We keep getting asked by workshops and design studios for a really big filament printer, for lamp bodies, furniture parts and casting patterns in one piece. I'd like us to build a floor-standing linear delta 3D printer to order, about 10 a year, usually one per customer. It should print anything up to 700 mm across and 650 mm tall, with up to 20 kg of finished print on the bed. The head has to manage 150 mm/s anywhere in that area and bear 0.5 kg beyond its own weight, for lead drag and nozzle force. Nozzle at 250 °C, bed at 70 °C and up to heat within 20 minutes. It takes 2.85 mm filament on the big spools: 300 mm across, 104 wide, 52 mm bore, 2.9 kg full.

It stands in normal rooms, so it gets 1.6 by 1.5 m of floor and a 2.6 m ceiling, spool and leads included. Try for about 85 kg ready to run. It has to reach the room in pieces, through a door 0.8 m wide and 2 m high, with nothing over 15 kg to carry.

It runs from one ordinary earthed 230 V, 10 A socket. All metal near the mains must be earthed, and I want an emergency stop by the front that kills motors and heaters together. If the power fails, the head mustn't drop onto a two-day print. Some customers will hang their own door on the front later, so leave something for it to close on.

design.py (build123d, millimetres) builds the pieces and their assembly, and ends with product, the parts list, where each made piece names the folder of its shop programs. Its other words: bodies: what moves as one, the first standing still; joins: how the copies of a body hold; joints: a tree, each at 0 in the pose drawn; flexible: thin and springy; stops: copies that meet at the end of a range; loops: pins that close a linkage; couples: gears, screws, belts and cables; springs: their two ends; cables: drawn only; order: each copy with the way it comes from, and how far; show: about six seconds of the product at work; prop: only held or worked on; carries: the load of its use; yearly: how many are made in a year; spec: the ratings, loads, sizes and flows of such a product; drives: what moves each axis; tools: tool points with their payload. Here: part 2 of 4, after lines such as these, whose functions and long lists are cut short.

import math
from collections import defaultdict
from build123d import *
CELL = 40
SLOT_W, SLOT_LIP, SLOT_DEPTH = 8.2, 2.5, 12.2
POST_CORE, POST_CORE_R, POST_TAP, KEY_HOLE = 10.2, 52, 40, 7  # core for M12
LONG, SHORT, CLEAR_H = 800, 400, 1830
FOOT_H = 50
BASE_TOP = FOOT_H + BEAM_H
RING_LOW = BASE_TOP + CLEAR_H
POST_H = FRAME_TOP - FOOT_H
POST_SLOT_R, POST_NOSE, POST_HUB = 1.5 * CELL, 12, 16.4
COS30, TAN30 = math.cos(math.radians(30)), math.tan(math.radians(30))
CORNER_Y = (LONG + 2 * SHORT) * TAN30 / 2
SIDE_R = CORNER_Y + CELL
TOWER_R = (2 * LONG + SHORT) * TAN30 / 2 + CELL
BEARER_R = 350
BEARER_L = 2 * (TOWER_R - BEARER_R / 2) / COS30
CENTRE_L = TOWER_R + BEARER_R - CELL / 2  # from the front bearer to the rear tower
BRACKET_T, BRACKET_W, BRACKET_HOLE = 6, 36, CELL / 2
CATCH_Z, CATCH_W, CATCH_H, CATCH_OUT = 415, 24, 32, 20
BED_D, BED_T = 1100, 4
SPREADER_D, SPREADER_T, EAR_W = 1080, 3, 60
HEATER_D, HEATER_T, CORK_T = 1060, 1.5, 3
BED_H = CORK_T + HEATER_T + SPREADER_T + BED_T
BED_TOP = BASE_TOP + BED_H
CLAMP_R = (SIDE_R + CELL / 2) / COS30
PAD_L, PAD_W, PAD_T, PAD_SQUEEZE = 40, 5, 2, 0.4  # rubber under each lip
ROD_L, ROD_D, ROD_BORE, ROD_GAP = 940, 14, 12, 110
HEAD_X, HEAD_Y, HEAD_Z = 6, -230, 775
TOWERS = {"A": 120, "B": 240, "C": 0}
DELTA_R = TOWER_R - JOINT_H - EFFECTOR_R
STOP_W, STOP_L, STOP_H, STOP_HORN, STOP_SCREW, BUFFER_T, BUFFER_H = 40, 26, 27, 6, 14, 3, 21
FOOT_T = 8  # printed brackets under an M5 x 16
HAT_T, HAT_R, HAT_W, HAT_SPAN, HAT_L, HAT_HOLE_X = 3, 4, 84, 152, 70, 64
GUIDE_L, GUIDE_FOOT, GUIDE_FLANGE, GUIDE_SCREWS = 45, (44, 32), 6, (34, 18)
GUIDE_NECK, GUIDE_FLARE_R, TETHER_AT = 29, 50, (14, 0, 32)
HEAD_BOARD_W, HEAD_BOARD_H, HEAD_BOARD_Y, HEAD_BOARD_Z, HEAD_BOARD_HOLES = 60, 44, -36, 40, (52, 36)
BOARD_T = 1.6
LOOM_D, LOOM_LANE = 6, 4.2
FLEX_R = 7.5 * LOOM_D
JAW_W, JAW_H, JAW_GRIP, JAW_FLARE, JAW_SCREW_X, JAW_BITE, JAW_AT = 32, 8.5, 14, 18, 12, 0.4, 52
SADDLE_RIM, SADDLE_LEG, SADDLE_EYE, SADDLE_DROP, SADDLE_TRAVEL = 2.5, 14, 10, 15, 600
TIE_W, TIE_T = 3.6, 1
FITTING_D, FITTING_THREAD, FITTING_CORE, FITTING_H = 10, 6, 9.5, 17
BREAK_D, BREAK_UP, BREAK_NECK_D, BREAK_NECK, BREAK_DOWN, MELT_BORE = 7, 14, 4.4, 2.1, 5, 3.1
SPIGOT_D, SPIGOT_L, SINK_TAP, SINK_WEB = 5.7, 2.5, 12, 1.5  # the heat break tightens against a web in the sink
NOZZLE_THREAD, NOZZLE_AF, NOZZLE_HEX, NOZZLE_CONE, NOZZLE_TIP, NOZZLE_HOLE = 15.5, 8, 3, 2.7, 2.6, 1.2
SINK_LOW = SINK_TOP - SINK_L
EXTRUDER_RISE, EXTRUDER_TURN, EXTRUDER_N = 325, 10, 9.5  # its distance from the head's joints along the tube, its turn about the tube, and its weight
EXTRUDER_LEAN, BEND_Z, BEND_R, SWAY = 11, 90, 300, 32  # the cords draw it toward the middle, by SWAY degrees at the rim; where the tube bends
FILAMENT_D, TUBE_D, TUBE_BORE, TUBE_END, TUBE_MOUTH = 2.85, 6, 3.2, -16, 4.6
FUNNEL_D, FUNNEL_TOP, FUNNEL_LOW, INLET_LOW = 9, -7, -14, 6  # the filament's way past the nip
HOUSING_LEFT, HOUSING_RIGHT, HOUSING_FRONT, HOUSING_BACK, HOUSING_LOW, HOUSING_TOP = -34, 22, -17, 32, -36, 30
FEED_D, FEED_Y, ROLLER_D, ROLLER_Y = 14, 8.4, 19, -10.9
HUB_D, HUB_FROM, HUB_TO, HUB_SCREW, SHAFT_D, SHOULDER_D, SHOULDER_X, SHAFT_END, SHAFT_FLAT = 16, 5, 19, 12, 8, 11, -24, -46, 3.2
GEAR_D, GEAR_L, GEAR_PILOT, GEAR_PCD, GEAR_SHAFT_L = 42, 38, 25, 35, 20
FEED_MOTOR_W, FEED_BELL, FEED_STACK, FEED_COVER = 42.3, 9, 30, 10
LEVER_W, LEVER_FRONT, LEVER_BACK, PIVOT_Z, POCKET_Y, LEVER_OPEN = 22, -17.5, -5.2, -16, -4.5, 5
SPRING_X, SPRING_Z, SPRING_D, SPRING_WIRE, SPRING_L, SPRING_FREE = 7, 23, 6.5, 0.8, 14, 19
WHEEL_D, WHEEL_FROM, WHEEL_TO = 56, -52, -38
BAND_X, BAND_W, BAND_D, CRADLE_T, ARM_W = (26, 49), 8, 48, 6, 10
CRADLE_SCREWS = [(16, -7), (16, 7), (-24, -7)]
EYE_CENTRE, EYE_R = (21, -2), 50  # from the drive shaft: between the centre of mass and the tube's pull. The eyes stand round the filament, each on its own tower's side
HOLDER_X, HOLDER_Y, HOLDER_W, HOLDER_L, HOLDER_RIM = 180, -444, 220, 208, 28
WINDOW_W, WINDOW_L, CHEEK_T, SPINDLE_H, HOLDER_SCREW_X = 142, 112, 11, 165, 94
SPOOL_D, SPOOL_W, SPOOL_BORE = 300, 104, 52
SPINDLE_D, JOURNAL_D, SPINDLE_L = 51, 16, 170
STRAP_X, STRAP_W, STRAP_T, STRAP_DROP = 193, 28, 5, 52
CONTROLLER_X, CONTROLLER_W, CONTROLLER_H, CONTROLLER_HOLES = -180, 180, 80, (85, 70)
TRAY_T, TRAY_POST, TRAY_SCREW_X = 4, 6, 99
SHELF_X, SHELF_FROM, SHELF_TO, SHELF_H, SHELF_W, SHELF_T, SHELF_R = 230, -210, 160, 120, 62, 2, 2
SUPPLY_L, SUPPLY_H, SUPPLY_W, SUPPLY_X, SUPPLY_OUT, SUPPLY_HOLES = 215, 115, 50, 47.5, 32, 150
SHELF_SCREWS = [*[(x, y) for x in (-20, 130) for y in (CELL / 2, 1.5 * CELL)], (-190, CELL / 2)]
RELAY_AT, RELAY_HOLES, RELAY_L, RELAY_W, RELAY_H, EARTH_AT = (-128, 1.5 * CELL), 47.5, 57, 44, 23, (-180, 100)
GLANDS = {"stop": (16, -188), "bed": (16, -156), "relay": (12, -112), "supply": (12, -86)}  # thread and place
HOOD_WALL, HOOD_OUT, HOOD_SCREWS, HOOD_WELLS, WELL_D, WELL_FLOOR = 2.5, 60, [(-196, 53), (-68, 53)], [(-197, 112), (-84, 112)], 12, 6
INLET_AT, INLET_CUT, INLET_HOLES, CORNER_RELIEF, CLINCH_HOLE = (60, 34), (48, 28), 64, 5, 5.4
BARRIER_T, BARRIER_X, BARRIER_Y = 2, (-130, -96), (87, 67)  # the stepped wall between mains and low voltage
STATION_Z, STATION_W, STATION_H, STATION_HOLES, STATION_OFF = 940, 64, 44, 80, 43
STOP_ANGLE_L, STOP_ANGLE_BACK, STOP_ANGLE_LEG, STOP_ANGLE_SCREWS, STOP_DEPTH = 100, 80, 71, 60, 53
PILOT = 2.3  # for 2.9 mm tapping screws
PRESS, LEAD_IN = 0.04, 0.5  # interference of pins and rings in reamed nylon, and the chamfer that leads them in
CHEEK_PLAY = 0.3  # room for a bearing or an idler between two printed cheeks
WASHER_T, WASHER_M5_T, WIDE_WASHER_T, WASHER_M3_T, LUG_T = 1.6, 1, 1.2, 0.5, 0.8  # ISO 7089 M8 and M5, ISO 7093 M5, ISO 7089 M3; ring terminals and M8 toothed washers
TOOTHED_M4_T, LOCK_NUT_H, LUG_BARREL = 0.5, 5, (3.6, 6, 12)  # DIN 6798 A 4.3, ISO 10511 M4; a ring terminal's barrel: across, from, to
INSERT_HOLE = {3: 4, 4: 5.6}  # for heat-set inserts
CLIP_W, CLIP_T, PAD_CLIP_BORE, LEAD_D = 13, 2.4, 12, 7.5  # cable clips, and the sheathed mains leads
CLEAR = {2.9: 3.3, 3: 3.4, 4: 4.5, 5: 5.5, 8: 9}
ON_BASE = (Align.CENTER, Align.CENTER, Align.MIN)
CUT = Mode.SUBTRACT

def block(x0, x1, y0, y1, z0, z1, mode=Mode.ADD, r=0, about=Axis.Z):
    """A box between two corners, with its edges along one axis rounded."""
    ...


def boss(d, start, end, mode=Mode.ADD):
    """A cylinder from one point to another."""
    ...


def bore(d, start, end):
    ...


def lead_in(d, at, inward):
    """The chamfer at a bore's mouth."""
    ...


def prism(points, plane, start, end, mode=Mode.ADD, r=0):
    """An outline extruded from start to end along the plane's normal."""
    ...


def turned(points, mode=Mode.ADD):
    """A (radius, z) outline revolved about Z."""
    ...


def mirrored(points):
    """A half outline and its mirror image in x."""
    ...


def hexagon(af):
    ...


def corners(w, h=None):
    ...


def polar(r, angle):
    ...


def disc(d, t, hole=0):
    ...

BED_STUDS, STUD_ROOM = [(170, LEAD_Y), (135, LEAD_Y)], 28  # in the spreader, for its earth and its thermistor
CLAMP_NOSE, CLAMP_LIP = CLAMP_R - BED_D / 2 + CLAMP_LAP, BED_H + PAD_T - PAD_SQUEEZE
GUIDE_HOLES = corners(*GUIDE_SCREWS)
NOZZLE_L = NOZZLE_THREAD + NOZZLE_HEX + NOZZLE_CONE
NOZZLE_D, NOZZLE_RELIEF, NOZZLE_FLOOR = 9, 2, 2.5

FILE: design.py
def make_nozzle():
    """Its sealing face is the origin."""
    with BuildPart() as nozzle:
        turned([(0, 0), (2.4, 0), (3, -0.6), (3, NOZZLE_RELIEF - NOZZLE_THREAD), (2.4, NOZZLE_RELIEF - NOZZLE_THREAD), (2.4, -NOZZLE_THREAD), (NOZZLE_D / 2, -NOZZLE_THREAD), (NOZZLE_D / 2, NOZZLE_CONE - NOZZLE_L),
                (NOZZLE_TIP / 2 + NOZZLE_CONE, NOZZLE_CONE - NOZZLE_L), (NOZZLE_TIP / 2, -NOZZLE_L), (0, -NOZZLE_L)])
        prism(hexagon(NOZZLE_AF), Plane.XY, -NOZZLE_L, 0, Mode.INTERSECT)
        turned([(0, 0), (MELT_BORE / 2, 0), (MELT_BORE / 2, NOZZLE_FLOOR - NOZZLE_L), (NOZZLE_HOLE / 2, NOZZLE_FLOOR - 0.57 - NOZZLE_L), (NOZZLE_HOLE / 2, -NOZZLE_L), (0, -NOZZLE_L)], CUT)
    return nozzle.part


def make_push_fitting():
    with BuildPart() as fitting:
        turned([(0, -FITTING_THREAD), (FITTING_D / 2, -FITTING_THREAD), (FITTING_D / 2, 0), (5.8, 0), (5.8, 14), (4.2, 14), (4.2, 15.5), (6, 15.5), (6, FITTING_H), (0, FITTING_H)])
        prism(hexagon(12), Plane.XY, 0, 7)
        bore(TUBE_D, (0, 0, -FITTING_THREAD), (0, 0, FITTING_H))
    return fitting.part


TUBE_LOW, TUBE_TOP = SINK_LOW + BREAK_UP + SINK_WEB, EXTRUDER_RISE + TUBE_END
PINCHED = 12  # the filament is straight so far above and below the nip


def up_the_tube(length):
    """The place beyond the feed tube's bend that lies so far from the head's joints."""
    return Pos(0, 0, BEND_Z) * Rot(-EXTRUDER_LEAN, 0, 0) * Pos(0, 0, length - BEND_Z)


def feed_path(d, low, top, mode=Mode.ADD):
    """A round section swept up from the hot end, through the bend, toward the extruder."""
    with BuildLine(mode=Mode.PRIVATE) as path:
        FilletPolyline((0, 0, low), (0, 0, BEND_Z), up_the_tube(top).position, radius=BEND_R)
    with BuildSketch(Plane.XY.offset(low), mode=Mode.PRIVATE) as section:
        Circle(d / 2)
    sweep(section.sketch, path=path.wire(), mode=mode)


def make_feed_tube():
    with BuildPart() as tube:
        feed_path(TUBE_D, TUBE_LOW, TUBE_TOP)
        feed_path(TUBE_BORE, TUBE_LOW - 1, TUBE_TOP + 1, CUT)
        with Locations(up_the_tube(TUBE_TOP - 1.5)):
            Cone(TUBE_BORE / 2 - 0.2, TUBE_MOUTH / 2, 1.5, align=ON_BASE, mode=CUT)  # countersunk where the filament enters
    return tube.part


def make_filament():
    """The straight length that is pinched in the extruder."""
    with BuildPart() as filament:
        boss(FILAMENT_D, (0, 0, -PINCHED), (0, 0, PINCHED))
    return filament.part


def flared(r, start, neck, end, radius):
    """The half section of a bore of radius r that opens from its neck to its end like a trumpet."""
    mouth = r + radius - math.sqrt(radius**2 - (end - neck) ** 2)
    with BuildSketch(Plane.XZ, mode=Mode.PRIVATE) as section:
        with BuildLine():
            Polyline((mouth, end), (0, end), (0, start), (r, start), (r, neck))
            TangentArc((r, neck), (mouth, end), tangent=(0, 1))
        make_face()
    return section.sketch


def make_tube_guide():
    """A trumpet over each push fitting keeps the tube's bending off the collet."""
    (w, d), room, half, way, (x, _, z) = GUIDE_FOOT, FITTING_H + 5, 7.6, TUBE_D / 2 + 0.3, TETHER_AT
    with BuildPart() as guide:
        block(-w / 2, w / 2, -d / 2, d / 2, 0, GUIDE_FLANGE, r=5)
        turned([(0, 0), (14.5, 0), (14.5, GUIDE_FLANGE), (9.5, GUIDE_L), (0, GUIDE_L)])
        block(0, x + 4, -2, 2, z - 4.5, z + 4.5, r=3, about=Axis.Y)  # the tether's eye
        bore(2.5, (x, -2, z), (x, 2, z))
        turned([(0, 0), (half, 0), (half, room), (way, room + 3), (0, room + 3)], CUT)
        revolve(flared(way, room, GUIDE_NECK, GUIDE_L, GUIDE_FLARE_R), Axis.Z, mode=CUT)
        block(-half, half, 0, d, 0, room, CUT)  # the collet is freed through this gate, and the hot end comes out by it
        for x, y in GUIDE_HOLES:
            bore(CLEAR[3], (x, y, 0), (x, y, GUIDE_FLANGE))
    return guide.part


def make_loom_jaw():
    """Two alike close on the looms, which run along Z and flex in the flare at +Z. The screws pass the origin; the joint is y = 0."""
    half = JAW_GRIP / 2
    with BuildPart() as jaw:
        block(-JAW_W / 2, JAW_W / 2, -JAW_H, 0, -half, half + JAW_FLARE, r=3, about=Axis.Y)
        with BuildPart(mode=Mode.PRIVATE) as groove:
            revolve(flared(LOOM_D / 2, -half, half, half + JAW_FLARE, FLEX_R - LOOM_D / 2), Axis.Z)
            turned([(0, -half), (LOOM_D / 2 + LEAD_IN, -half), (0, LOOM_D / 2 + LEAD_IN - half)])
            for z in (-half / 2, half / 2):  # ribs that bite the sheaths
                turned([(LOOM_D / 2 + 1, z - 1.6), (LOOM_D / 2 - JAW_BITE, z - 0.4), (LOOM_D / 2 - JAW_BITE, z + 0.4), (LOOM_D / 2 + 1, z + 1.6)], CUT)
        for s in (-1, 1):
            with Locations((s * LOOM_LANE, 0)):
                add(groove.part, mode=CUT)
            bore(CLEAR[4], (s * JAW_SCREW_X, -JAW_H, 0), (s * JAW_SCREW_X, 0, 0))
    return jaw.part


SADDLE_W, SADDLE_FIN, SADDLE_IN, SADDLE_OUT = 2 * LOOM_LANE + LOOM_D, 2 * LOOM_LANE - LOOM_D, FLEX_R - LOOM_D / 2 - SADDLE_RIM, FLEX_R + LOOM_D / 2


def make_loom_saddle():
    """An arch about Z, with a lane on each side of the fin that carries its eye. A tie on each leg binds the looms to it."""
    with BuildPart() as saddle:
        for outer, width in ((SADDLE_IN + SADDLE_RIM, SADDLE_W), (SADDLE_OUT, SADDLE_FIN)):
            with BuildSketch():
                with Locations((0, -FLEX_R)):
                    SlotCenterToCenter(2 * FLEX_R, 2 * outer, rotation=90)
                    SlotCenterToCenter(2 * FLEX_R, 2 * SADDLE_IN, rotation=90, mode=CUT)
                with Locations((0, -SADDLE_LEG)):
                    Rectangle(4 * FLEX_R, 4 * FLEX_R, align=(Align.CENTER, Align.MAX), mode=CUT)
            extrude(amount=width / 2, both=True)
        prism(mirrored([(14, SADDLE_OUT - 5), (4, FLEX_R + SADDLE_EYE + 5)]), Plane.XY, -SADDLE_FIN / 2, SADDLE_FIN / 2, r=2)
        bore(3, (0, FLEX_R + SADDLE_EYE, -SADDLE_FIN), (0, FLEX_R + SADDLE_EYE, SADDLE_FIN))
        for s in (-1, 1):  # toes that keep the ties on
            block(s * (SADDLE_IN - 1.5), s * SADDLE_IN, -SADDLE_LEG, 2 - SADDLE_LEG, -SADDLE_W / 2, SADDLE_W / 2)
    return saddle.part


def bare_board(w, h, holes):
    with BuildPart() as board:
        block(-w / 2, w / 2, -h / 2, h / 2, 0, BOARD_T, r=2)
        for x, y in holes:
            bore(3.2, (x, y, 0), (x, y, BOARD_T))
    return board.part


def make_head_board():
    return bare_board(HEAD_BOARD_W, HEAD_BOARD_H, corners(*HEAD_BOARD_HOLES))


# Extruder

GEAR_SCREWS = [polar(GEAR_PCD / 2, a) for a in (0, 90, 180, 270)]
GEAR_WALL, BEARING_D, PIN_D, PIN_L, ROLLER_PIN_D = 7, 22, 4, 40, 7
LEVER_BITE, NOSE_W, PIN_SEAT, PIN_THREAD = 1.5, 7, -24, 5.5


def make_extruder_housing():
    with BuildPart() as housing:
        block(HOUSING_LEFT, HOUSING_RIGHT, HOUSING_FRONT, HOUSING_BACK, HOUSING_LOW, HOUSING_TOP, r=5, about=Axis.X)
        for d, x0, x1 in ((FEED_D + 1.2, SHOULDER_X, HUB_FROM), (HUB_D + 3, HUB_FROM - 1, HOUSING_RIGHT), (GEAR_PILOT + 0.2, HOUSING_RIGHT - 2.5, HOUSING_RIGHT),
                          (HUB_D + 3, SHOULDER_X, SHOULDER_X + 1), (BEARING_D - PRESS, HOUSING_LEFT, SHOULDER_X)):
            bore(d, (x0, FEED_Y, 0), (x1, FEED_Y, 0))
        lead_in(BEARING_D, (HOUSING_LEFT, FEED_Y, 0), (1, 0, 0))
        lead_in(GEAR_PILOT + 0.2, (HOUSING_RIGHT, FEED_Y, 0), (-1, 0, 0))
        for y, z in GEAR_SCREWS:
            bore(CLEAR[4], (HOUSING_LEFT, FEED_Y + y, z), (HOUSING_RIGHT, FEED_Y + y, z))
            bore(7.8, (HOUSING_LEFT, FEED_Y + y, z), (HOUSING_RIGHT - GEAR_WALL, FEED_Y + y, z))
        block(-LEVER_W / 2 - 0.3, LEVER_W / 2 + 0.3, HOUSING_FRONT, POCKET_Y, PIVOT_Z - 9.5, HOUSING_TOP, CUT)
        for x0, x1, low in ((-LEVER_W / 2 - 0.3, -NOSE_W / 2, PIVOT_Z + 4), (-NOSE_W / 2, NOSE_W / 2, 0), (NOSE_W / 2, LEVER_W / 2 + 0.3, PIVOT_Z + 4)):
            block(x0, x1, POCKET_Y, POCKET_Y + LEVER_BITE, low, SPRING_Z - 6, CUT)  # room for the lever to bite, beside the funnel's nose
        bore(ROLLER_D + 1, (-NOSE_W / 2, ROLLER_Y + 0.8, 0), (NOSE_W / 2, ROLLER_Y + 0.8, 0))
        bore(INSERT_HOLE[3], (HOUSING_LEFT, ROLLER_Y, PIVOT_Z), (HOUSING_RIGHT, ROLLER_Y, PIVOT_Z))
        bore(PIN_D + 0.2, (HOUSING_LEFT, ROLLER_Y, PIVOT_Z), (PIN_SEAT + PIN_L, ROLLER_Y, PIVOT_Z))
        bore(7.6, (HOUSING_LEFT, ROLLER_Y, PIVOT_Z), (PIN_SEAT, ROLLER_Y, PIVOT_Z))
        bore(FILAMENT_D + 0.55, (0, 0, HOUSING_LOW), (0, 0, HOUSING_TOP))
        turned([(0, INLET_LOW), (FUNNEL_D / 2, INLET_LOW), (FUNNEL_D / 2, FUNNEL_TOP), (TUBE_BORE / 2, FUNNEL_LOW), (0, FUNNEL_LOW)], CUT)
        turned([(0, HOUSING_TOP - 4), (3.2, HOUSING_TOP), (0, HOUSING_TOP)], CUT)
        bore(TUBE_D + 0.2, (0, 0, HOUSING_LOW), (0, 0, TUBE_END))
        bore(FITTING_D - 1, (0, 0, HOUSING_LOW), (0, 0, HOUSING_LOW + FITTING_THREAD + 3))  # core, tapped M10 x 1
        for s in (-1, 1):
            bore(4, (s * SPRING_X, POCKET_Y, SPRING_Z), (s * SPRING_X, 2, SPRING_Z))
            bore(CLEAR[3], (s * SPRING_X, POCKET_Y, SPRING_Z), (s * SPRING_X, 6, SPRING_Z))  # the pinch can be set 2.5 mm tighter
        for x, y in CRADLE_SCREWS:
            bore(PILOT, (x, FEED_Y + y, HOUSING_TOP), (x, FEED_Y + y, HOUSING_TOP - 8))
        for x, y in GUIDE_HOLES:
            bore(INSERT_HOLE[3], (x, y, HOUSING_LOW), (x, y, HOUSING_LOW + 8))
    return housing.part


def make_lever_pin():
    with BuildPart() as pin:
        turned([(0, -PIN_L - PIN_THREAD), (1.1, -PIN_L - PIN_THREAD), (1.5, 0.4 - PIN_L - PIN_THREAD), (1.5, -PIN_L), (PIN_D / 2, -PIN_L), (PIN_D / 2, 0), (3.5, 0), (3.5, 3), (0, 3)])
        prism(hexagon(2.5), Plane.XY, 1, 3, CUT)
    return pin.part


def make_pinch_lever():
    with BuildPart() as lever:
        prism([(LEVER_BACK, PIVOT_Z - 8), (LEVER_BACK, 13), (LEVER_BACK - 3, 17), (LEVER_BACK - 3, 34), (LEVER_BACK - 5, 42), (LEVER_FRONT + 3, 42), (LEVER_FRONT, 30), (LEVER_FRONT, PIVOT_Z - 4),
               (LEVER_FRONT + 4, PIVOT_Z - 8)], Plane.YZ, -LEVER_W / 2, LEVER_W / 2)
        block(-3.8, 3.8, LEVER_FRONT, 0, -10.3, 10.3, CUT)
        for s in (-1, 1):
            boss(10, (s * (3 + CHEEK_PLAY / 2), ROLLER_Y, 0), (s * 3.8, ROLLER_Y, 0))
            block(s * SPRING_X - 1.8, s * SPRING_X + 1.8, LEVER_FRONT, 0, SPRING_Z - 2.6, SPRING_Z + 2.6, CUT, r=1.7, about=Axis.Y)
        bore(ROLLER_PIN_D - PRESS, (-LEVER_W, ROLLER_Y, 0), (LEVER_W, ROLLER_Y, 0))
        bore(PIN_D + 0.3, (-LEVER_W, ROLLER_Y, PIVOT_Z), (LEVER_W, ROLLER_Y, PIVOT_Z))
        for d, z in ((ROLLER_PIN_D, 0), (PIN_D + 0.3, PIVOT_Z)):
            lead_in(d, (-LEVER_W / 2, ROLLER_Y, z), (1, 0, 0))
    return lever.part


def make_pinch_spring():
    return disc(SPRING_D, SPRING_L, SPRING_D - 2 * SPRING_WIRE)


SHAFT_PROFILE = [(SHAFT_D / 2 - 0.5, SHAFT_END), (SHAFT_D / 2, SHAFT_END + 0.5), (SHAFT_D / 2, SHOULDER_X), (SHOULDER_D / 2, SHOULDER_X), (SHOULDER_D / 2, -HUB_FROM), (FEED_D / 2, -HUB_FROM),
                 (FEED_D / 2, HUB_FROM), (HUB_D / 2, HUB_FROM), (HUB_D / 2, HUB_TO - 0.5), (HUB_D / 2 - 0.5, HUB_TO)]
SOCKET_END, END_TAP, FLAT_L = 1, 9, 10


def make_drive_shaft():
    """Along Z; knurled where the filament passes."""
    with BuildPart() as shaft:
        turned([(0, SHAFT_END), *SHAFT_PROFILE, (0, HUB_TO)])
        turned([(0, HUB_TO), (SHAFT_D / 2 + 0.01, HUB_TO), (SHAFT_D / 2 + 0.01, SOCKET_END), (3.9, SOCKET_END), (3.9, SOCKET_END - 0.6), (0, SOCKET_END - 2.9)], CUT)
        turned([(0, SHAFT_END), (2, SHAFT_END), (2, SHAFT_END + END_TAP), (1.65, SHAFT_END + END_TAP), (1.65, SHAFT_END + END_TAP + 2), (0, SHAFT_END + END_TAP + 3)], CUT)  # M4
        lead_in(SHAFT_D, (0, 0, HUB_TO), (0, 0, -1))
        bore(4, (0, 0, HUB_SCREW), (0, HUB_D, HUB_SCREW))  # M4
        block(-SHAFT_D, SHAFT_D, SHAFT_FLAT, SHAFT_D, SHAFT_END, SHAFT_END + FLAT_L, CUT)
    return shaft.part


def make_hand_wheel():
    seat = SHAFT_END - 3
    with BuildPart() as wheel:
        boss(WHEEL_D, (0, 0, WHEEL_FROM), (0, 0, WHEEL_TO))
        chamfer(wheel.edges().filter_by(GeomType.CIRCLE), 1.5)
        with Locations((0, 0, WHEEL_FROM)), PolarLocations(WHEEL_D / 2 + 2, 14):
            Cylinder(4, WHEEL_TO - WHEEL_FROM, align=ON_BASE, mode=CUT)
        turned([(8, WHEEL_TO), (8, WHEEL_FROM + 3), (WHEEL_D / 2 - 5, WHEEL_FROM + 3), (WHEEL_D / 2 - 5, WHEEL_TO)], CUT)
        boss(12, (0, 0, WHEEL_TO), (0, 0, SHOULDER_X - 7))
        bore(SHAFT_D + 0.3, (0, 0, SHAFT_END), (0, 0, 0))
        lead_in(SHAFT_D + 0.3, (0, 0, SHOULDER_X - 7), (0, 0, -1))
        block(-3, 3, SHAFT_FLAT + 0.15, 4.5, SHAFT_END, SHAFT_END + FLAT_L - 0.5)
        bore(CLEAR[4], (0, 0, seat), (0, 0, SHAFT_END))
        bore(9, (0, 0, WHEEL_FROM), (0, 0, seat))
    return wheel.part


def make_gearbox():
    with BuildPart() as gearbox:
        boss(GEAR_D, (0, 0, 0), (0, 0, GEAR_L))
        boss(GEAR_PILOT, (0, 0, -2), (0, 0, 0))
        for x, y in GEAR_SCREWS:
            bore(4, (x, y, 0), (x, y, 8))
        bore(SHAFT_D + 0.06, (0, 0, -2), (0, 0, 6))
        bore(24.06, (0, 0, 6), (0, 0, 16))
    return gearbox.part


def make_gearbox_shaft():
    with BuildPart() as shaft:
        boss(SHAFT_D, (0, 0, -GEAR_SHAFT_L), (0, 0, 7))
        boss(24, (0, 0, 6.03), (0, 0, 15.97))
        block(-4, 4, 3.5, 4, -GEAR_SHAFT_L, -4, CUT)
    return shaft.part


def nema17_part(length, corner, socket=False):
    half = FEED_MOTOR_W / 2
    with BuildPart() as part:
        Box(FEED_MOTOR_W, FEED_MOTOR_W, length, align=ON_BASE)
        chamfer(part.edges().filter_by(Axis.Z), corner)
        if socket:
            chamfer(part.faces().sort_by(Axis.Z)[-1].edges(), 4)
            block(-8, 8, -half - 5, -half, 0, 6)
    return part.part


EYES = {name: Vector(EYE_CENTRE) + Vector(polar(EYE_R, turn + 90 - EXTRUDER_TURN)) for name, turn in TOWERS.items()}


def make_cradle():
    """Two bands round the gearbox, and a spider whose arms end in the cords' eyes. Tower A's arm passes behind the filament."""
    (front, back, far), behind = CRADLE_SCREWS, (CRADLE_SCREWS[2][0], CRADLE_SCREWS[1][1])
    arms = [(EYE_CENTRE, EYES["B"]), (EYE_CENTRE, EYES["C"]), (EYE_CENTRE, (BAND_X[1] + BAND_W / 2, 0)), (front, back), (back, behind), (behind, far), (far, EYES["A"])]
    with BuildPart() as cradle:
        for x in BAND_X:
            boss(BAND_D, (x, 0, 0), (x + BAND_W, 0, 0))
        block(BAND_X[0], BAND_X[1] + BAND_W, -3, 3, GEAR_D / 2, HOUSING_TOP)
        with BuildSketch(Plane.XY.offset(HOUSING_TOP)):
            with Locations(EYE_CENTRE):
                Circle(ARM_W + 3)
            for start, end in arms:
                SlotCenterPoint((Vector(start) + Vector(end)) / 2, end, ARM_W)
        extrude(amount=CRADLE_T)
        bore(GEAR_D + 0.3, (0, 0, 0), (BAND_X[1] + BAND_W, 0, 0))
        for x, y, _ in EYES.values():
            bore(3, (x, y, HOUSING_TOP), (x, y, HOUSING_TOP + CRADLE_T))
            lead_in(3, (x, y, HOUSING_TOP + CRADLE_T), (0, 0, -1))
        for x, y in CRADLE_SCREWS:
            bore(CLEAR[2.9], (x, y, HOUSING_TOP), (x, y, HOUSING_TOP + CRADLE_T))
    return cradle.part


# Spool

HOLDER_SCREW_Y = -SIDE_R - CELL / 2 - HOLDER_Y


def make_spool_holder():
    with BuildPart() as holder:
        block(-HOLDER_W / 2, HOLDER_W / 2, -HOLDER_L / 2, HOLDER_L / 2, 0, HOLDER_RIM, r=8)
        block(4 - HOLDER_W / 2, HOLDER_W / 2 - 4, 4 - HOLDER_L / 2, HOLDER_L / 2 - 4, FOOT_T, HOLDER_RIM, CUT, r=4)
        block(-WINDOW_W / 2, WINDOW_W / 2, -WINDOW_L / 2, WINDOW_L / 2, 0, FOOT_T, CUT, r=3)
        for s in (-1, 1):
            cheek = WINDOW_W / 2 + CHEEK_T
            prism(mirrored([(HOLDER_L / 2 - 2, FOOT_T), (HOLDER_L / 2 - 2, HOLDER_RIM), (28, SPINDLE_H + 14)]), Plane.YZ, s * WINDOW_W / 2, s * cheek)
            for y in (-40, 40):  # ribs
                prism([(s * cheek, FOOT_T), (s * (HOLDER_W / 2 - 2), FOOT_T), (s * (HOLDER_W / 2 - 2), HOLDER_RIM), (s * cheek, SPINDLE_H - 30)], Plane.XZ, y - 2, y + 2)
            bore(CLEAR[8], (s * HOLDER_SCREW_X, HOLDER_SCREW_Y, 0), (s * HOLDER_SCREW_X, HOLDER_SCREW_Y, FOOT_T))
        notch = JOURNAL_D / 2 + 0.25
        bore(2 * notch, (-HOLDER_W, 0, SPINDLE_H + 0.25), (HOLDER_W, 0, SPINDLE_H + 0.25))
        prism(mirrored([(notch, SPINDLE_H + 0.25), (notch, SPINDLE_H + 10), (notch + 4, SPINDLE_H + 14)]), Plane.YZ, -HOLDER_W, HOLDER_W, CUT)
    return holder.part


def make_holder_strap():
    """From the upper slot in the beam's front face: it hooks over the holder's rim."""
    top, rim = CELL / 2 + HOLDER_RIM, -SIDE_R - CELL - HOLDER_Y + HOLDER_L / 2 + 0.2
    with BuildPart() as strap:
        prism([(0, CELL / 2 - STRAP_DROP), (FOOT_T, CELL / 2 - STRAP_DROP), (FOOT_T, 10), (rim + STRAP_T, 16), (rim + STRAP_T, top + STRAP_T), (rim - 8, top + STRAP_T), (rim - 8, top), (rim, top),
               (rim, CELL / 2 - 1), (0, CELL / 2 - 1)], Plane.ZY, -STRAP_W / 2, STRAP_W / 2)
        bore(CLEAR[5], (0, 0, 0), (0, 0, FOOT_T))
    return strap.part


SPINDLE_PROFILE = [(JOURNAL_D / 2 - 1, SPINDLE_L / 2), (JOURNAL_D / 2, SPINDLE_L / 2 - 1), (JOURNAL_D / 2, WINDOW_W / 2 - 1), (SPINDLE_D / 2 - 2, WINDOW_W / 2 - 1), (SPINDLE_D / 2, WINDOW_W / 2 - 3)]


def make_spool_spindle():
    with BuildPart() as spindle:
        turned([(0, SPINDLE_L / 2), *SPINDLE_PROFILE, *[(r, -z) for r, z in SPINDLE_PROFILE[::-1]], (0, -SPINDLE_L / 2)])
    return spindle.part


def make_spool():
    half = SPOOL_W / 2
    side = [(SPOOL_BORE / 2, half), (SPOOL_D / 2, half), (SPOOL_D / 2, half - 4), (SPOOL_D / 2 - 10, half - 4)]
    with BuildPart() as spool:
        turned([*side, *[(r, -z) for r, z in side[::-1]]])
    return spool.part


# Electrics

CONTROLLER_POSTS = [(x * CONTROLLER_HOLES[0], y * CONTROLLER_HOLES[1] / 2) for x in (-1, 0, 1) for y in (-1, 1)]
TRAY_SCREWS = [(-TRAY_SCREW_X, -CELL / 2), (TRAY_SCREW_X, CELL / 2)]


def make_controller():
    return bare_board(CONTROLLER_W, CONTROLLER_H, CONTROLLER_POSTS)


def make_board_tray():
    with BuildPart() as tray:
        block(-TRAY_SCREW_X - 8, TRAY_SCREW_X + 8, -CONTROLLER_H / 2, CONTROLLER_H / 2, 0, TRAY_T, r=6)
        for s in (-1, 1):
            block(s * 8, s * 78, -26, 26, 0, TRAY_T, CUT, r=6)
        for x, y in CONTROLLER_POSTS:
            boss(7, (x, y, TRAY_T), (x, y, TRAY_T + TRAY_POST))
            bore(PILOT, (x, y, 0), (x, y, TRAY_T + TRAY_POST))
        for x, y in TRAY_SCREWS:
            bore(CLEAR[5], (x, y, 0), (x, y, TRAY_T))
    return tray.part

RELAY_SCREWS = [(RELAY_AT[0] + s * RELAY_HOLES / 2, RELAY_AT[1]) for s in (-1, 1)]
BACK_HOLES = [*[(CLEAR[5], *at) for at in SHELF_SCREWS], *[(CLEAR[4], *at) for at in (*RELAY_SCREWS, EARTH_AT)], *[(CLINCH_HOLE, *at) for at in HOOD_WELLS]]
SUPPLY_SCREWS = [(SUPPLY_X + s * SUPPLY_HOLES / 2, SUPPLY_OUT) for s in (-1, 1)]
SHELF_HOLES = [*[(CLEAR[4], *at) for at in SUPPLY_SCREWS], *[(d + 0.4, x, SUPPLY_OUT) for d, x in GLANDS.values()], *[(CLEAR[2.9], *at) for at in HOOD_SCREWS]]
INLET_SCREWS = [(INLET_AT[0] + s * INLET_HOLES / 2, INLET_AT[1]) for s in (-1, 1)]


STOP_BACK_HOLES = [(CLEAR[5], s * STATION_HOLES / 2, STATION_OFF) for s in (-1, 1)]
STOP_LEG_HOLES = [(CLEAR[5], s * STOP_ANGLE_SCREWS / 2, STOP_DEPTH) for s in (-1, 1)]


def bent_section(plane, back, leg, t, r):
    """One square bend: the leg lies along the plane's X, the back along its Y."""
    with BuildSketch(plane, mode=Mode.PRIVATE) as section:
        Polygon((0, 0), (leg, 0), (leg, t), (t, t), (t, back), (0, back), align=None)
        for at, radius in ((0, r + t), (t, r)):
            fillet(section.vertices().sort_by_distance((at, at))[0], radius)
    return section.sketch


def sheet_angle(x0, x1, back, leg, t, r, back_holes, leg_holes):
    """One bend along X: the back lies along Y, the leg along Z."""
    with BuildPart() as angle:
        extrude(bent_section(Plane.ZY.offset(-x0), back, leg, t, r), amount=x1 - x0, dir=(1, 0, 0))
        for d, x, y in back_holes:
            bore(d, (x, y, 0), (x, y, t))
        for d, x, z in leg_holes:
            bore(d, (x, 0, z), (x, t, z))
    return angle.part


def make_supply_tray():
    """A back with a shelf below, and an end flange that carries the mains inlet."""
    (y, z), (high, wide), outer, inner = INLET_AT, INLET_CUT, SHELF_FROM, SHELF_FROM + SHELF_T
    with BuildPart() as tray:
        add(sheet_angle(SHELF_FROM + CORNER_RELIEF, SHELF_TO, SHELF_H, SHELF_W, SHELF_T, SHELF_R, BACK_HOLES, SHELF_HOLES))
        flange = Plane(origin=(SHELF_FROM, CORNER_RELIEF, 0), x_dir=(0, 0, 1), z_dir=(0, 1, 0))
        extrude(bent_section(flange, CORNER_RELIEF, SHELF_W, SHELF_T, SHELF_R), amount=SHELF_H - CORNER_RELIEF, dir=(0, 1, 0))
        block(outer, inner, y - high / 2, y + high / 2, z - wide / 2, z + wide / 2, CUT)
        for at in INLET_SCREWS:
            bore(CLEAR[3], (outer, *at), (inner, *at))
    return tray.part


def make_stop_bracket():
    return sheet_angle(-STOP_ANGLE_L / 2, STOP_ANGLE_L / 2, STOP_ANGLE_BACK, STOP_ANGLE_LEG, HAT_T, HAT_R, STOP_BACK_HOLES, STOP_LEG_HOLES)


SUPPLY_END = SUPPLY_X - SUPPLY_L / 2
TERMINAL_X, TERMINAL_TOP, RELAY_TOP = SUPPLY_END - 12, 28, SHELF_T + RELAY_H


def make_supply():
    with BuildPart() as supply:
        block(SUPPLY_END, SUPPLY_END + SUPPLY_L, SHELF_T, SHELF_T + SUPPLY_H, SUPPLY_OUT - SUPPLY_W / 2, SUPPLY_OUT + SUPPLY_W / 2, r=1.5, about=Axis.X)
        block(TERMINAL_X, SUPPLY_END, 22, 108, SUPPLY_OUT - SUPPLY_W / 2, TERMINAL_TOP)  # terminals
        with Locations((SUPPLY_X + 30, SHELF_T + SUPPLY_H / 2, SUPPLY_OUT + SUPPLY_W / 2)), GridLocations(10, 0, 10, 1):
            Box(4, 70, 4, mode=CUT)  # vents
        for x, z in SUPPLY_SCREWS:
            bore(4, (x, SHELF_T, z), (x, SHELF_T + 6, z))
    return supply.part


def make_mains_hood():
    """A plain cover with nothing wired to it, screwed at its four corners. The tray's flange closes its end."""
    left, (x0, x1), (y0, y1), half, bend = SHELF_FROM + SHELF_T + 0.4, BARRIER_X, BARRIER_Y, BARRIER_T / 2, 2 * SHELF_T + SHELF_R + 0.2
    with BuildPart() as hood:
        block(left, SUPPLY_END, SHELF_T, SHELF_H, SHELF_T, HOOD_OUT)
        fillet(hood.edges().filter_by(Axis.X).group_by(Axis.Y)[-1].sort_by(Axis.Z)[-1], 3)
        block(left, SUPPLY_END - HOOD_WALL, 0, SHELF_H - HOOD_WALL, 0, HOOD_OUT - HOOD_WALL, CUT)
        block(SUPPLY_END - HOOD_WALL, SUPPLY_END, 20, 110, 0, TERMINAL_TOP + 2, CUT)
        prism([(x0 - half, SHELF_T), (x0 + half, SHELF_T), (x0 + half, y0 - half), (x1 - half, y0 - half), (x1 - half, y1 - half), (SUPPLY_END, y1 - half), (SUPPLY_END, y1 + half),
               (x1 + half, y1 + half), (x1 + half, y0 + half), (x0 - half, y0 + half)], Plane.XY, SHELF_T, HOOD_OUT)  # the barrier straddles the relay and the supply's terminals
        block(x0 - half, x0 + half, RELAY_AT[1] - RELAY_W / 2 - 0.5, RELAY_AT[1] + RELAY_W / 2 + 0.5, 0, RELAY_TOP + 0.5, CUT)
        block(TERMINAL_X - 0.5, SUPPLY_END, y1 - half, y1 + half, 0, TERMINAL_TOP + 0.5, CUT)
        block(left, left + 5, SHELF_T, CORNER_RELIEF + 2, SHELF_T, HOOD_OUT)  # closes the tray's corner
        for x, y in HOOD_WELLS:
            block(x - WELL_D / 2, x + WELL_D / 2, y - WELL_D / 2, SHELF_H - 1, SHELF_T, HOOD_OUT - 1, r=3)
            bore(WELL_D - 3.6, (x, y, SHELF_T + WELL_FLOOR), (x, y, HOOD_OUT))
            bore(CLEAR[4], (x, y, SHELF_T), (x, y, SHELF_T + WELL_FLOOR))
        prism([(0, 0), (bend, 0), (0, bend)], Plane.YZ, left, SUPPLY_END, CUT)  # clear of the tray's bends
        prism([(SHELF_FROM, 0), (SHELF_FROM + bend, 0), (SHELF_FROM, bend)], Plane.XZ, -SHELF_H, 0, CUT)
        for x, out in HOOD_SCREWS:
            block(x - 5.5, x + 5.5, SHELF_T, SHELF_T + 13, out - 4, HOOD_OUT - HOOD_WALL)
            bore(PILOT, (x, SHELF_T, out), (x, SHELF_T + 13, out))
    return hood.part


def make_inlet():
    with BuildPart() as inlet:
        block(-15.5, 15.5, -INLET_HOLES / 2 - 5, INLET_HOLES / 2 + 5, 0, 3, r=4)
        block(-13.8, 13.8, -23.8, 23.8, -24, 0)
        prism(mirrored([(12, -22), (12, -10), (7, -5)]), Plane.XY, -14, 3, CUT)  # IEC 60320 C14
        for x, y in ((-7, -15), (7, -15), (0, -11)):
            block(x - 1, x + 1, y - 2, y + 2, -14, -1)
        block(-10, 10, 9, 21, 3, 7, r=1)
        for s in (-1, 1):
            bore(CLEAR[3], (0, s * INLET_HOLES / 2, 0), (0, s * INLET_HOLES / 2, 3))
    return inlet.part


def make_relay():
    with BuildPart() as relay:
        block(-RELAY_L / 2, RELAY_L / 2, -RELAY_W / 2, RELAY_W / 2, 0, RELAY_H, r=2)
        for s in (-1, 1):
            block(s * (RELAY_HOLES / 2 - 5), s * 30, -5, 5, 3, RELAY_H, CUT)
            bore(CLEAR[4], (s * RELAY_HOLES / 2, 0, 0), (s * RELAY_HOLES / 2, 0, 3))
    return relay.part


def make_stop_station():
    with BuildPart() as station:
        block(-STATION_W / 2, STATION_W / 2, -STATION_W / 2, STATION_W / 2, 0, STATION_H, r=6)
        block(-10, 10, -STATION_HOLES / 2 - 8, STATION_HOLES / 2 + 8, 0, 4, r=4)
        boss(18, (16, STATION_W / 2, 30), (16, STATION_W / 2 + 18, 30))  # gland
        bore(22, (0, 0, STATION_H - 10), (0, 0, STATION_H))
        for s in (-1, 1):
            bore(CLEAR[5], (0, s * STATION_HOLES / 2, 0), (0, s * STATION_HOLES / 2, 4))
    return station.part


def make_stop_button():
    with BuildPart() as button:
        turned([(0, -10), (11, -10), (11, 12), (20, 12), (20, 17), (14, 22), (0, 24)])
    return button.part


# Standard parts

def make_cap_screw(d, length):
    head = {3: 5.5, 4: 7, 5: 8.5}[d]
    with BuildPart() as screw:  # ISO 4762
        turned([(0, -length), (d / 2 - 0.12 * d, -length), (d / 2, 0.12 * d - length), (d / 2, 0), (head / 2, 0), (head / 2, 0.9 * d), (0.45 * head, d), (0, d)])
        prism(hexagon({3: 2.5, 4: 3, 5: 4}[d]), Plane.XY, 0.45 * d, d, CUT)
    return screw.part


def make_button_screw(d, length):
    head, high = {3: 5.7, 4: 7.6, 5: 9.5, 8: 14}[d], 0.55 * d
    with BuildPart() as screw:  # ISO 7380
        turned([(0, -length), (d / 2 - 0.5, -length), (d / 2, 0.5 - length), (d / 2, 0), (head / 2, 0), (head / 2, 0.15 * high), (0.45 * head, 0.4 * high), (0.22 * head, high), (0, high)])
        prism(hexagon({3: 2, 4: 2.5, 5: 3, 8: 5}[d]), Plane.XY, 0.35 * high, high, CUT)
    return screw.part


def make_tapping_screw(length):
    with BuildPart() as screw:
        turned([(0, -length), (0.3, -length), (1.45, 2.3 - length), (1.45, 0), (2.75, 0), (2.75, 1.4), (1.8, 2.4), (0, 2.4)])
        with Locations((0, 0, 2.4)), PolarLocations(0, 2, angular_range=180):
            Box(3, 0.7, 2.4, mode=CUT)
    return screw.part


def make_set_screw(d, length):
    with BuildPart() as screw:  # ISO 4026
        turned([(0, -length), (0.38 * d, -length), (d / 2, 0.12 * d - length), (d / 2, 0), (0, 0)])
        prism(hexagon(d / 2), Plane.XY, -1.5, 0, CUT)
    return screw.part


def make_nut(d, af, high, collar=0):
    with BuildPart() as nut:
        prism(hexagon(af), Plane.XY, 0, high)
        if collar:
            boss(0.94 * af, (0, 0, high), (0, 0, high + collar))
        bore(d, (0, 0, 0), (0, 0, high + collar))
    return nut.part


NUT_TOP, NUT_LOW = -1, -8


def make_slot_nut(d):
    """The profile's face is z = 0; the slot runs along X."""
    with BuildPart() as nut:
        prism(mirrored([(4.5, NUT_LOW), (6.8, -5.5), (6.8, -SLOT_LIP), (3.9, -SLOT_LIP), (3.9, NUT_TOP)]), Plane.YZ, -6 - d / 2, 6 + d / 2)
        bore(d, (0, 0, NUT_LOW), (0, 0, 0))
    return nut.part


def make_insert(d, length):
    with BuildPart() as insert:
        turned([(d / 2, 0), (INSERT_HOLE[d] / 2, 0), (INSERT_HOLE[d] / 2, -length), (d / 2, -length)])  # to the root of its knurl
    return insert.part


def make_dowel(d, length):
    with BuildPart() as pin:  # ISO 2338
        Cylinder(d / 2, length, align=ON_BASE)
        chamfer(pin.edges().filter_by(GeomType.CIRCLE), d / 10)
    return pin.part


def make_stud(d, length):
    with BuildPart() as stud:
        turned([(0, 0), (d / 2, 0), (d / 2, length - 0.12 * d), (0.38 * d, length), (0, length)])
    return stud.part


def make_buffer():
    with BuildPart() as buffer:
        turned([(0, 0), (5, 0), (4.2, -BUFFER_T), (0, -BUFFER_T)])
    return buffer.part


def clip_eye(d):
    return d / 2 + 7, d / 2 + CLIP_T / 2


def make_p_clip(d):
    """Closed on its cables, which run along Y; its screw is the origin."""
    (x, z), half = clip_eye(d), CLIP_W / 2
    with BuildPart() as clip:
        block(-6, x, -half, half, 0, CLIP_T)
        boss(2 * z, (x, -half, z), (x, half, z))
        bore(d, (x, -half, z), (x, half, z))
        bore(CLEAR[4], (0, 0, 0), (0, 0, CLIP_T))
    return clip.part


def make_cable_tie(w, h, r):
    """Drawn tight round a bundle of w x h, which runs along Z."""
    with BuildPart() as tie:
        block(-w / 2 - TIE_T, w / 2 + TIE_T, -h / 2 - TIE_T, h / 2 + TIE_T, -TIE_W / 2, TIE_W / 2, r=r + TIE_T)
        block(-2.5, 2.5, h / 2, h / 2 + 4.5, -3, 3, r=1)
        block(-w / 2, w / 2, -h / 2, h / 2, -3, 3, CUT, r=r)
    return tie.part


def make_earth_lug():
    d, start, end = LUG_BARREL
    with BuildPart() as lug:  # DIN 46234 4-2.5
        with BuildSketch():
            Circle(4)
            Rectangle(start + 2, d - 1, align=(Align.MIN, Align.CENTER))
            Circle(2.15, mode=CUT)
        extrude(amount=LUG_T)
        boss(d, (start, 0, d / 2 + 0.1), (end, 0, d / 2 + 0.1))
    return lug.part


def make_clinch_nut():
    with BuildPart() as nut:
        turned([(2, -0.9), (CLINCH_HOLE / 2, -0.9), (CLINCH_HOLE / 2, 0), (3.95, 0), (3.95, 2), (2, 2)])
    return nut.part


def make_pad_clip():
    middle = 2 + PAD_CLIP_BORE / 2
    with BuildPart() as clip:
        block(-10, 10, -10, 10, 0, 2, r=2)
        boss(PAD_CLIP_BORE + 3, (0, -4, middle), (0, 4, middle))
        bore(PAD_CLIP_BORE, (0, -4, middle), (0, 4, middle))
    return clip.part


GLAND_SIZES = {12: (15, 16.6, 22), 16: (19, 21.2, 25)}  # across flats, cap, height; their seals grip 3 to 6.5 and 5 to 10 mm


def make_gland(d):
    af, cap, high = GLAND_SIZES[d]
    with BuildPart() as gland:
        turned([(0, 0), (0.4 * af, 0), (0.4 * af, 5.5), (cap / 2, 5.5), (cap / 2, high - 6), (0.4 * af, high), (0, high)])
        prism(hexagon(af), Plane.XY, 0, 3.5)
        boss(d, (0, 0, -8), (0, 0, 0))
        bore(0.6 * d, (0, 0, -8), (0, 0, high))
    return gland.part


# Where every copy sits, the body that it moves with, and the order in which it goes in

PLACES, BODIES, JOINS, ORDER = defaultdict(list), defaultdict(list), [], []
JOINTS, LOOPS, COUPLES, STOPS, DRIVES = [], [], [], [], []
WORLD, UPRIGHT, OVER, QUARTER = Location(), Rot(90, 0, 0), Rot(180, 0, 0), Rot(0, 0, 90)
X, Y, Z = (1, 0, 0), (0, 1, 0), (0, 0, 1)
LEFT, FORE, DOWN = (-1, 0, 0), (0, -1, 0), (0, 0, -1)
SIDES = {"front": 0, "right": 120, "left": 240}
BODIES["frame"] = []


def point(frame, *at):
    return [round(v, 3) for v in (frame * Pos(*at)).position]


def way(frame, direction):
    return [round(v, 5) for v in (frame * Pos(*direction)).position - frame.position]


def aim(at, z_dir, x_dir=None):
    return Plane(origin=at, z_dir=z_dir, x_dir=x_dir).location


def copy(piece, place, body="frame"):
    PLACES[piece].append(place)
    BODIES[body].append(f"{piece}-{len(PLACES[piece])}")
    return BODIES[body][-1]


def put(names, frame=None, direction=Z, travel=60):
    step = {"put": [names] if isinstance(names, str) else list(names)}
    return step if frame is None else step | {"from": way(frame, direction), "travel": travel}


def fit(piece, places, body="frame", travel=60, on=None, how="press"):
    """Copies that go in along their own Z."""
    names = [copy(piece, place, body) for place in places]
    JOINS.extend([name, on, how] for name in names if on)
    return put(names, places[0], Z, travel)


def spots(frame, points, z=0):
    return [frame * Pos(x, y, z) for x, y in points]


def group(name, *steps):
    ORDER.append({"group": name, "steps": list(steps)})
    return "@" + name


def then(*steps):
    ORDER.extend(steps)


def slot_nuts(nuts, travel):
    """(thread, place) pairs that slide in from one end of a profile."""
    return put([copy(f"Slot nut M{d}", place) for d, place in nuts], nuts[0][1], X, travel)


def tower(name, z, x=0):
    return Rot(0, 0, TOWERS[name]) * Pos(x, TOWER_R, z) * UPRIGHT


def outside(side, x, z):
    return Rot(0, 0, SIDES[side]) * Pos(x, -SIDE_R - CELL, z) * UPRIGHT


def inside(side, x, z):
    return Rot(0, 0, SIDES[side] + 180) * Pos(x, SIDE_R, z) * UPRIGHT


def corner(side, s, z=FOOT_H):
    return Rot(0, 0, SIDES[side]) * Pos(s * LONG / 2, -CORNER_Y, z) * Rot(0, 0, 30 * s - 90)


def post_face(side, s, face, z):
    return corner(side, s, z) * Pos(*polar(POST_SLOT_R, 30 * face)) * Rot(0, 0, 90 + 120 * face) * UPRIGHT


def carriage_heights(x, y, z):
    """Where the three carriages stand when the middle of the head's joints is at x, y, z."""
    return {name: z + math.sqrt(ROD_L**2 - math.dist((x, y), polar(DELTA_R, turn + 90)) ** 2) for name, turn in TOWERS.items()}


CARRIAGE_Z = carriage_heights(HEAD_X, HEAD_Y, HEAD_Z)


def framed_beam(piece, place, length, nuts):
    """A beam with its slot nuts and the four screws whose heads slide into the posts; at each end a toothed washer cuts the post's anodising, for the earth."""
    name, steps = copy(piece, place), []
    for s in (-1, 1):
        plain, bonded = (place * aim((s * (length / 2 + SLOT_LIP), 0, z), (s, 0, 0)) for z in (-CELL / 2, CELL / 2))
        screw = copy("Frame screw", bonded * Pos(0, 0, LUG_T))
        steps += [fit("Frame screw", [plain]), put(group(screw.lower(), put(screw), put(copy("Toothed washer", bonded), bonded, DOWN, 30)), bonded)]
    return group(name.lower(), put(name), *([slot_nuts(nuts, length)] if nuts else []), *steps)


def clip_on(piece, places):
    """P-clips, each screwed to a slot nut."""
    for place in places:
        then(fit(piece, [place]), fit("Screw M4x10", [place * Pos(0, 0, CLIP_T)]))


def earth_stack(stud, z, *layers):
    """Up an M4 stud from z: toothed washers, lock nuts, and a ring terminal for each turn that is given. Gives the steps and the terminals' places."""
    steps, lugs = [], []
    for layer in layers:
        piece, high = {"washer": ("Toothed washer M4", TOOTHED_M4_T), "nut": ("Lock nut M4", LOCK_NUT_H)}.get(layer, ("Earth lug", LUG_T))
        place = stud * Pos(0, 0, z)
        if piece == "Earth lug":
            lugs.append(place := place * Rot(0, 0, layer))
        steps.append(fit(piece, [place]))
        z += high
    return steps, lugs


def bracketed(place, direction=Z):
    then(put(copy("Angle bracket", place), place, direction), fit("Bracket screw", [place * Pos(BRACKET_HOLE, 0, BRACKET_T)]))


def second_screw(place):
    then(fit("Bracket screw", [place * aim((BRACKET_T, 0, BRACKET_HOLE), X)]))


# Posts and lower ring
CATCHES = {s: post_face("front", s, -s, CATCH_Z) for s in (-1, 1)}
STOP_ANGLE = tower("B", STATION_Z) * aim((SHORT / 2 - LUG_T, 0, STOP_DEPTH - CELL / 2), DOWN, FORE)  # on toothed washers beside the right front post, facing out, clear of rods and belt
STATION = STOP_ANGLE * Pos(0, STATION_OFF, HAT_T) * QUARTER
STOP_SCREWS = [STOP_ANGLE * aim((x, -LUG_T, z), Y, Z) for _, x, z in STOP_LEG_HOLES]  # on the post's face
STOP_CLIPS = {"long beam": [outside("right", x, RING_LOW + CELL / 2) * QUARTER for x in (-60, -210, -360)],
              "short beam": [tower("B", RING_LOW + CELL / 2) * aim((x, 0, -CELL), DOWN, Y) for x in (-165, -60)],
              "carrier": [tower("B", STATION_Z + 80 + 215 * n) * aim((0, 0, -CELL), DOWN, LEFT) for n in range(4, -1, -1)]}  # all on the frame's outer faces
BED = Rot(0, 0, SIDES["right"])
BED_CLIPS = [tower("C", BASE_TOP) * aim((140, 0, -CELL / 2), Y, X), BED * aim((310, -BEARER_R - CELL / 2, BASE_TOP - CELL / 2), FORE, Z)]
POST_NUTS = {("front", s): [(5, CATCHES[s] * Pos(0, -8))] for s in (-1, 1)}
POST_NUTS["front", 1] += [(5, at) for at in STOP_SCREWS]
BEARER_X = (BEARER_R - (TOWER_R - BRACKET_HOLE) / 2) / COS30
CLAMP_X = CLAMP_R / 2
LOWER_BOND = tower("C", BASE_TOP - CELL / 2) * aim((SHORT / 2 - 30, 0, -CELL), DOWN, X)


def stand_post(side, s):
    name = copy("Post", corner(side, s))
    if (side, s) in POST_NUTS:
        name = group(name.lower(), put(name), slot_nuts([(d, at * QUARTER) for d, at in POST_NUTS[side, s]], POST_H))
    then(put(name, WORLD, Z, 150))


def long_beam(side, z, nuts):
    return framed_beam("Long beam", Rot(0, 0, SIDES[side]) * Pos(0, -SIDE_R - CELL / 2, z), LONG, nuts)


def short_beam(name, z, nuts):
    return framed_beam("Short beam", Rot(0, 0, TOWERS[name]) * Pos(0, TOWER_R + CELL / 2, z), SHORT, nuts)


def on_top(side, x, z):
    return Rot(0, 0, SIDES[side]) * Pos(x, -SIDE_R - CELL / 2, z)


def lower_short_beam(name):
    nuts = [(8, tower(name, BASE_TOP) * aim((s * CELL, 0, -CELL / 2), Y, X)) for s in (-1, 1)] + [(8, tower(name, FOOT_H + CELL / 2, s * BEARER_X)) for s in (-1, 1)]
    return short_beam(name, FOOT_H + CELL, nuts + [(8, LOWER_BOND), (8, tower(name, FOOT_H + CELL / 2)), (4, BED_CLIPS[0])] * (name == "C"))


for side, name in zip(SIDES, "BCA"):
    stand_post(side, -1)
    then(put(long_beam(side, FOOT_H + CELL, [(5, on_top(side, s * CLAMP_X, BASE_TOP)) for s in (-1, 1)]), WORLD, DOWN, 100))
    stand_post(side, 1)
    then(put(lower_short_beam(name), WORLD, DOWN, 100))
for foot in [corner(side, s, 0) * Pos(POST_CORE_R, 0) for side in SIDES for s in (-1, 1)]:
    stud = copy("Foot", foot)
    then(put(group(stud.lower(), put(stud), put(copy("Foot nut", foot * Pos(0, 0, FOOT_H) * OVER), WORLD, Z, 50)), WORLD, DOWN, 50))

# Bed bearers; bare brackets and serrated slot nuts carry the earth to them
BEARER_BRACKETS = [tower(name, FOOT_H + CELL, s * BEARER_X) * Rot(0, 0, -90) for name in TOWERS for s in (-1, 1)] + [tower("C", FOOT_H + CELL) * Rot(0, 0, -90)]
TEE_BRACKETS = [aim((s * CELL / 2, CELL / 2 - BEARER_R, BASE_TOP - CELL / 2), Y, (s, 0, 0)) for s in (-1, 1)]
SIDE_NUTS = {"front": [(8, at * Pos(BRACKET_HOLE, 0)) for at in TEE_BRACKETS], "right": [(4, BED_CLIPS[1] * QUARTER)], "left": []}
for place in BEARER_BRACKETS:
    bracketed(place)


def lay_bearer(piece, place, length, nuts):
    name = copy(piece, place)
    then(put(group(name.lower(), put(name), slot_nuts(nuts, length + CELL)), WORLD, Z, 100))


for side, turn in SIDES.items():
    place = Rot(0, 0, turn) * Pos(0, -BEARER_R, BASE_TOP - CELL / 2)
    lay_bearer("Bed bearer", place, BEARER_L, [(8, place * Pos(s * (BEARER_L / 2 - BRACKET_HOLE / COS30), 0, -CELL / 2) * OVER) for s in (-1, 1)] + SIDE_NUTS[side])
place = Pos(0, TOWER_R - CENTRE_L / 2, BASE_TOP - CELL / 2) * QUARTER
lay_bearer("Centre bearer", place, CENTRE_L, [(8, place * Pos(CENTRE_L / 2 - BRACKET_HOLE, 0, -CELL / 2) * OVER), *[(8, at * aim((0, 0, BRACKET_HOLE), X, Z)) for at in TEE_BRACKETS]])
for place in TEE_BRACKETS:
    bracketed(place)
for place in BEARER_BRACKETS + TEE_BRACKETS:
    second_screw(place)
clip_on("Lead clip", BED_CLIPS)

# Bed
cork, mat, spreader, glass = (copy(piece, BED * Pos(0, 0, BASE_TOP + z)) for piece, z in (("Insulation", 0), ("Heater mat", CORK_T), ("Spreader", CORK_T + HEATER_T), ("Glass", BED_H - BED_T)))
BED_EARTH, BED_SENSOR = STUD_PLACES = [BED * Pos(*at, BED_TOP - BED_T) * OVER for at in BED_STUDS]
studs = [copy("Clinch stud", at) for at in STUD_PLACES]
JOINS += [[mat, spreader, "glue"], [cork, mat, "glue"], *[[stud, spreader, "press"] for stud in studs]]
earthed, (BED_LUG,) = earth_stack(BED_EARTH, SPREADER_T, "washer", 0, "washer", "nut")
heated = group("heated plate", put(spreader), put(studs, WORLD, Z, 20), put(mat, WORLD, DOWN, 30), put(cork, WORLD, DOWN, 30), *earthed,
               fit("Bed thermistor", [BED_SENSOR * Pos(0, 0, SPREADER_T)]), fit("Lock nut M4", [BED_SENSOR * Pos(0, 0, SPREADER_T + LUG_T)]))
then(put(heated, WORLD, Z, POST_H), put(glass, WORLD, Z, POST_H))
for place in [Rot(0, 0, 30 + 60 * n) * Pos(0, -CLAMP_R, BASE_TOP) for n in range(6)]:
    clamp = copy("Bed clamp", place)
    padded = group(clamp.lower(), put(clamp), fit("Clamp pad", [place * Pos(0, CLAMP_NOSE - PAD_W / 2 - 0.5, CLAMP_LIP) * OVER], on=clamp, how="glue"))
    then(put(padded, place), fit("Washer M5", [place * Pos(0, 0, FOOT_T)]), fit("Clamp screw", [place * Pos(0, 0, FOOT_T + WASHER_M5_T)]))

# Guides, each built flat and then stood on its short beam
CARRIAGES, IDLERS, PULLEYS, AXLES = {}, {}, {}, {}
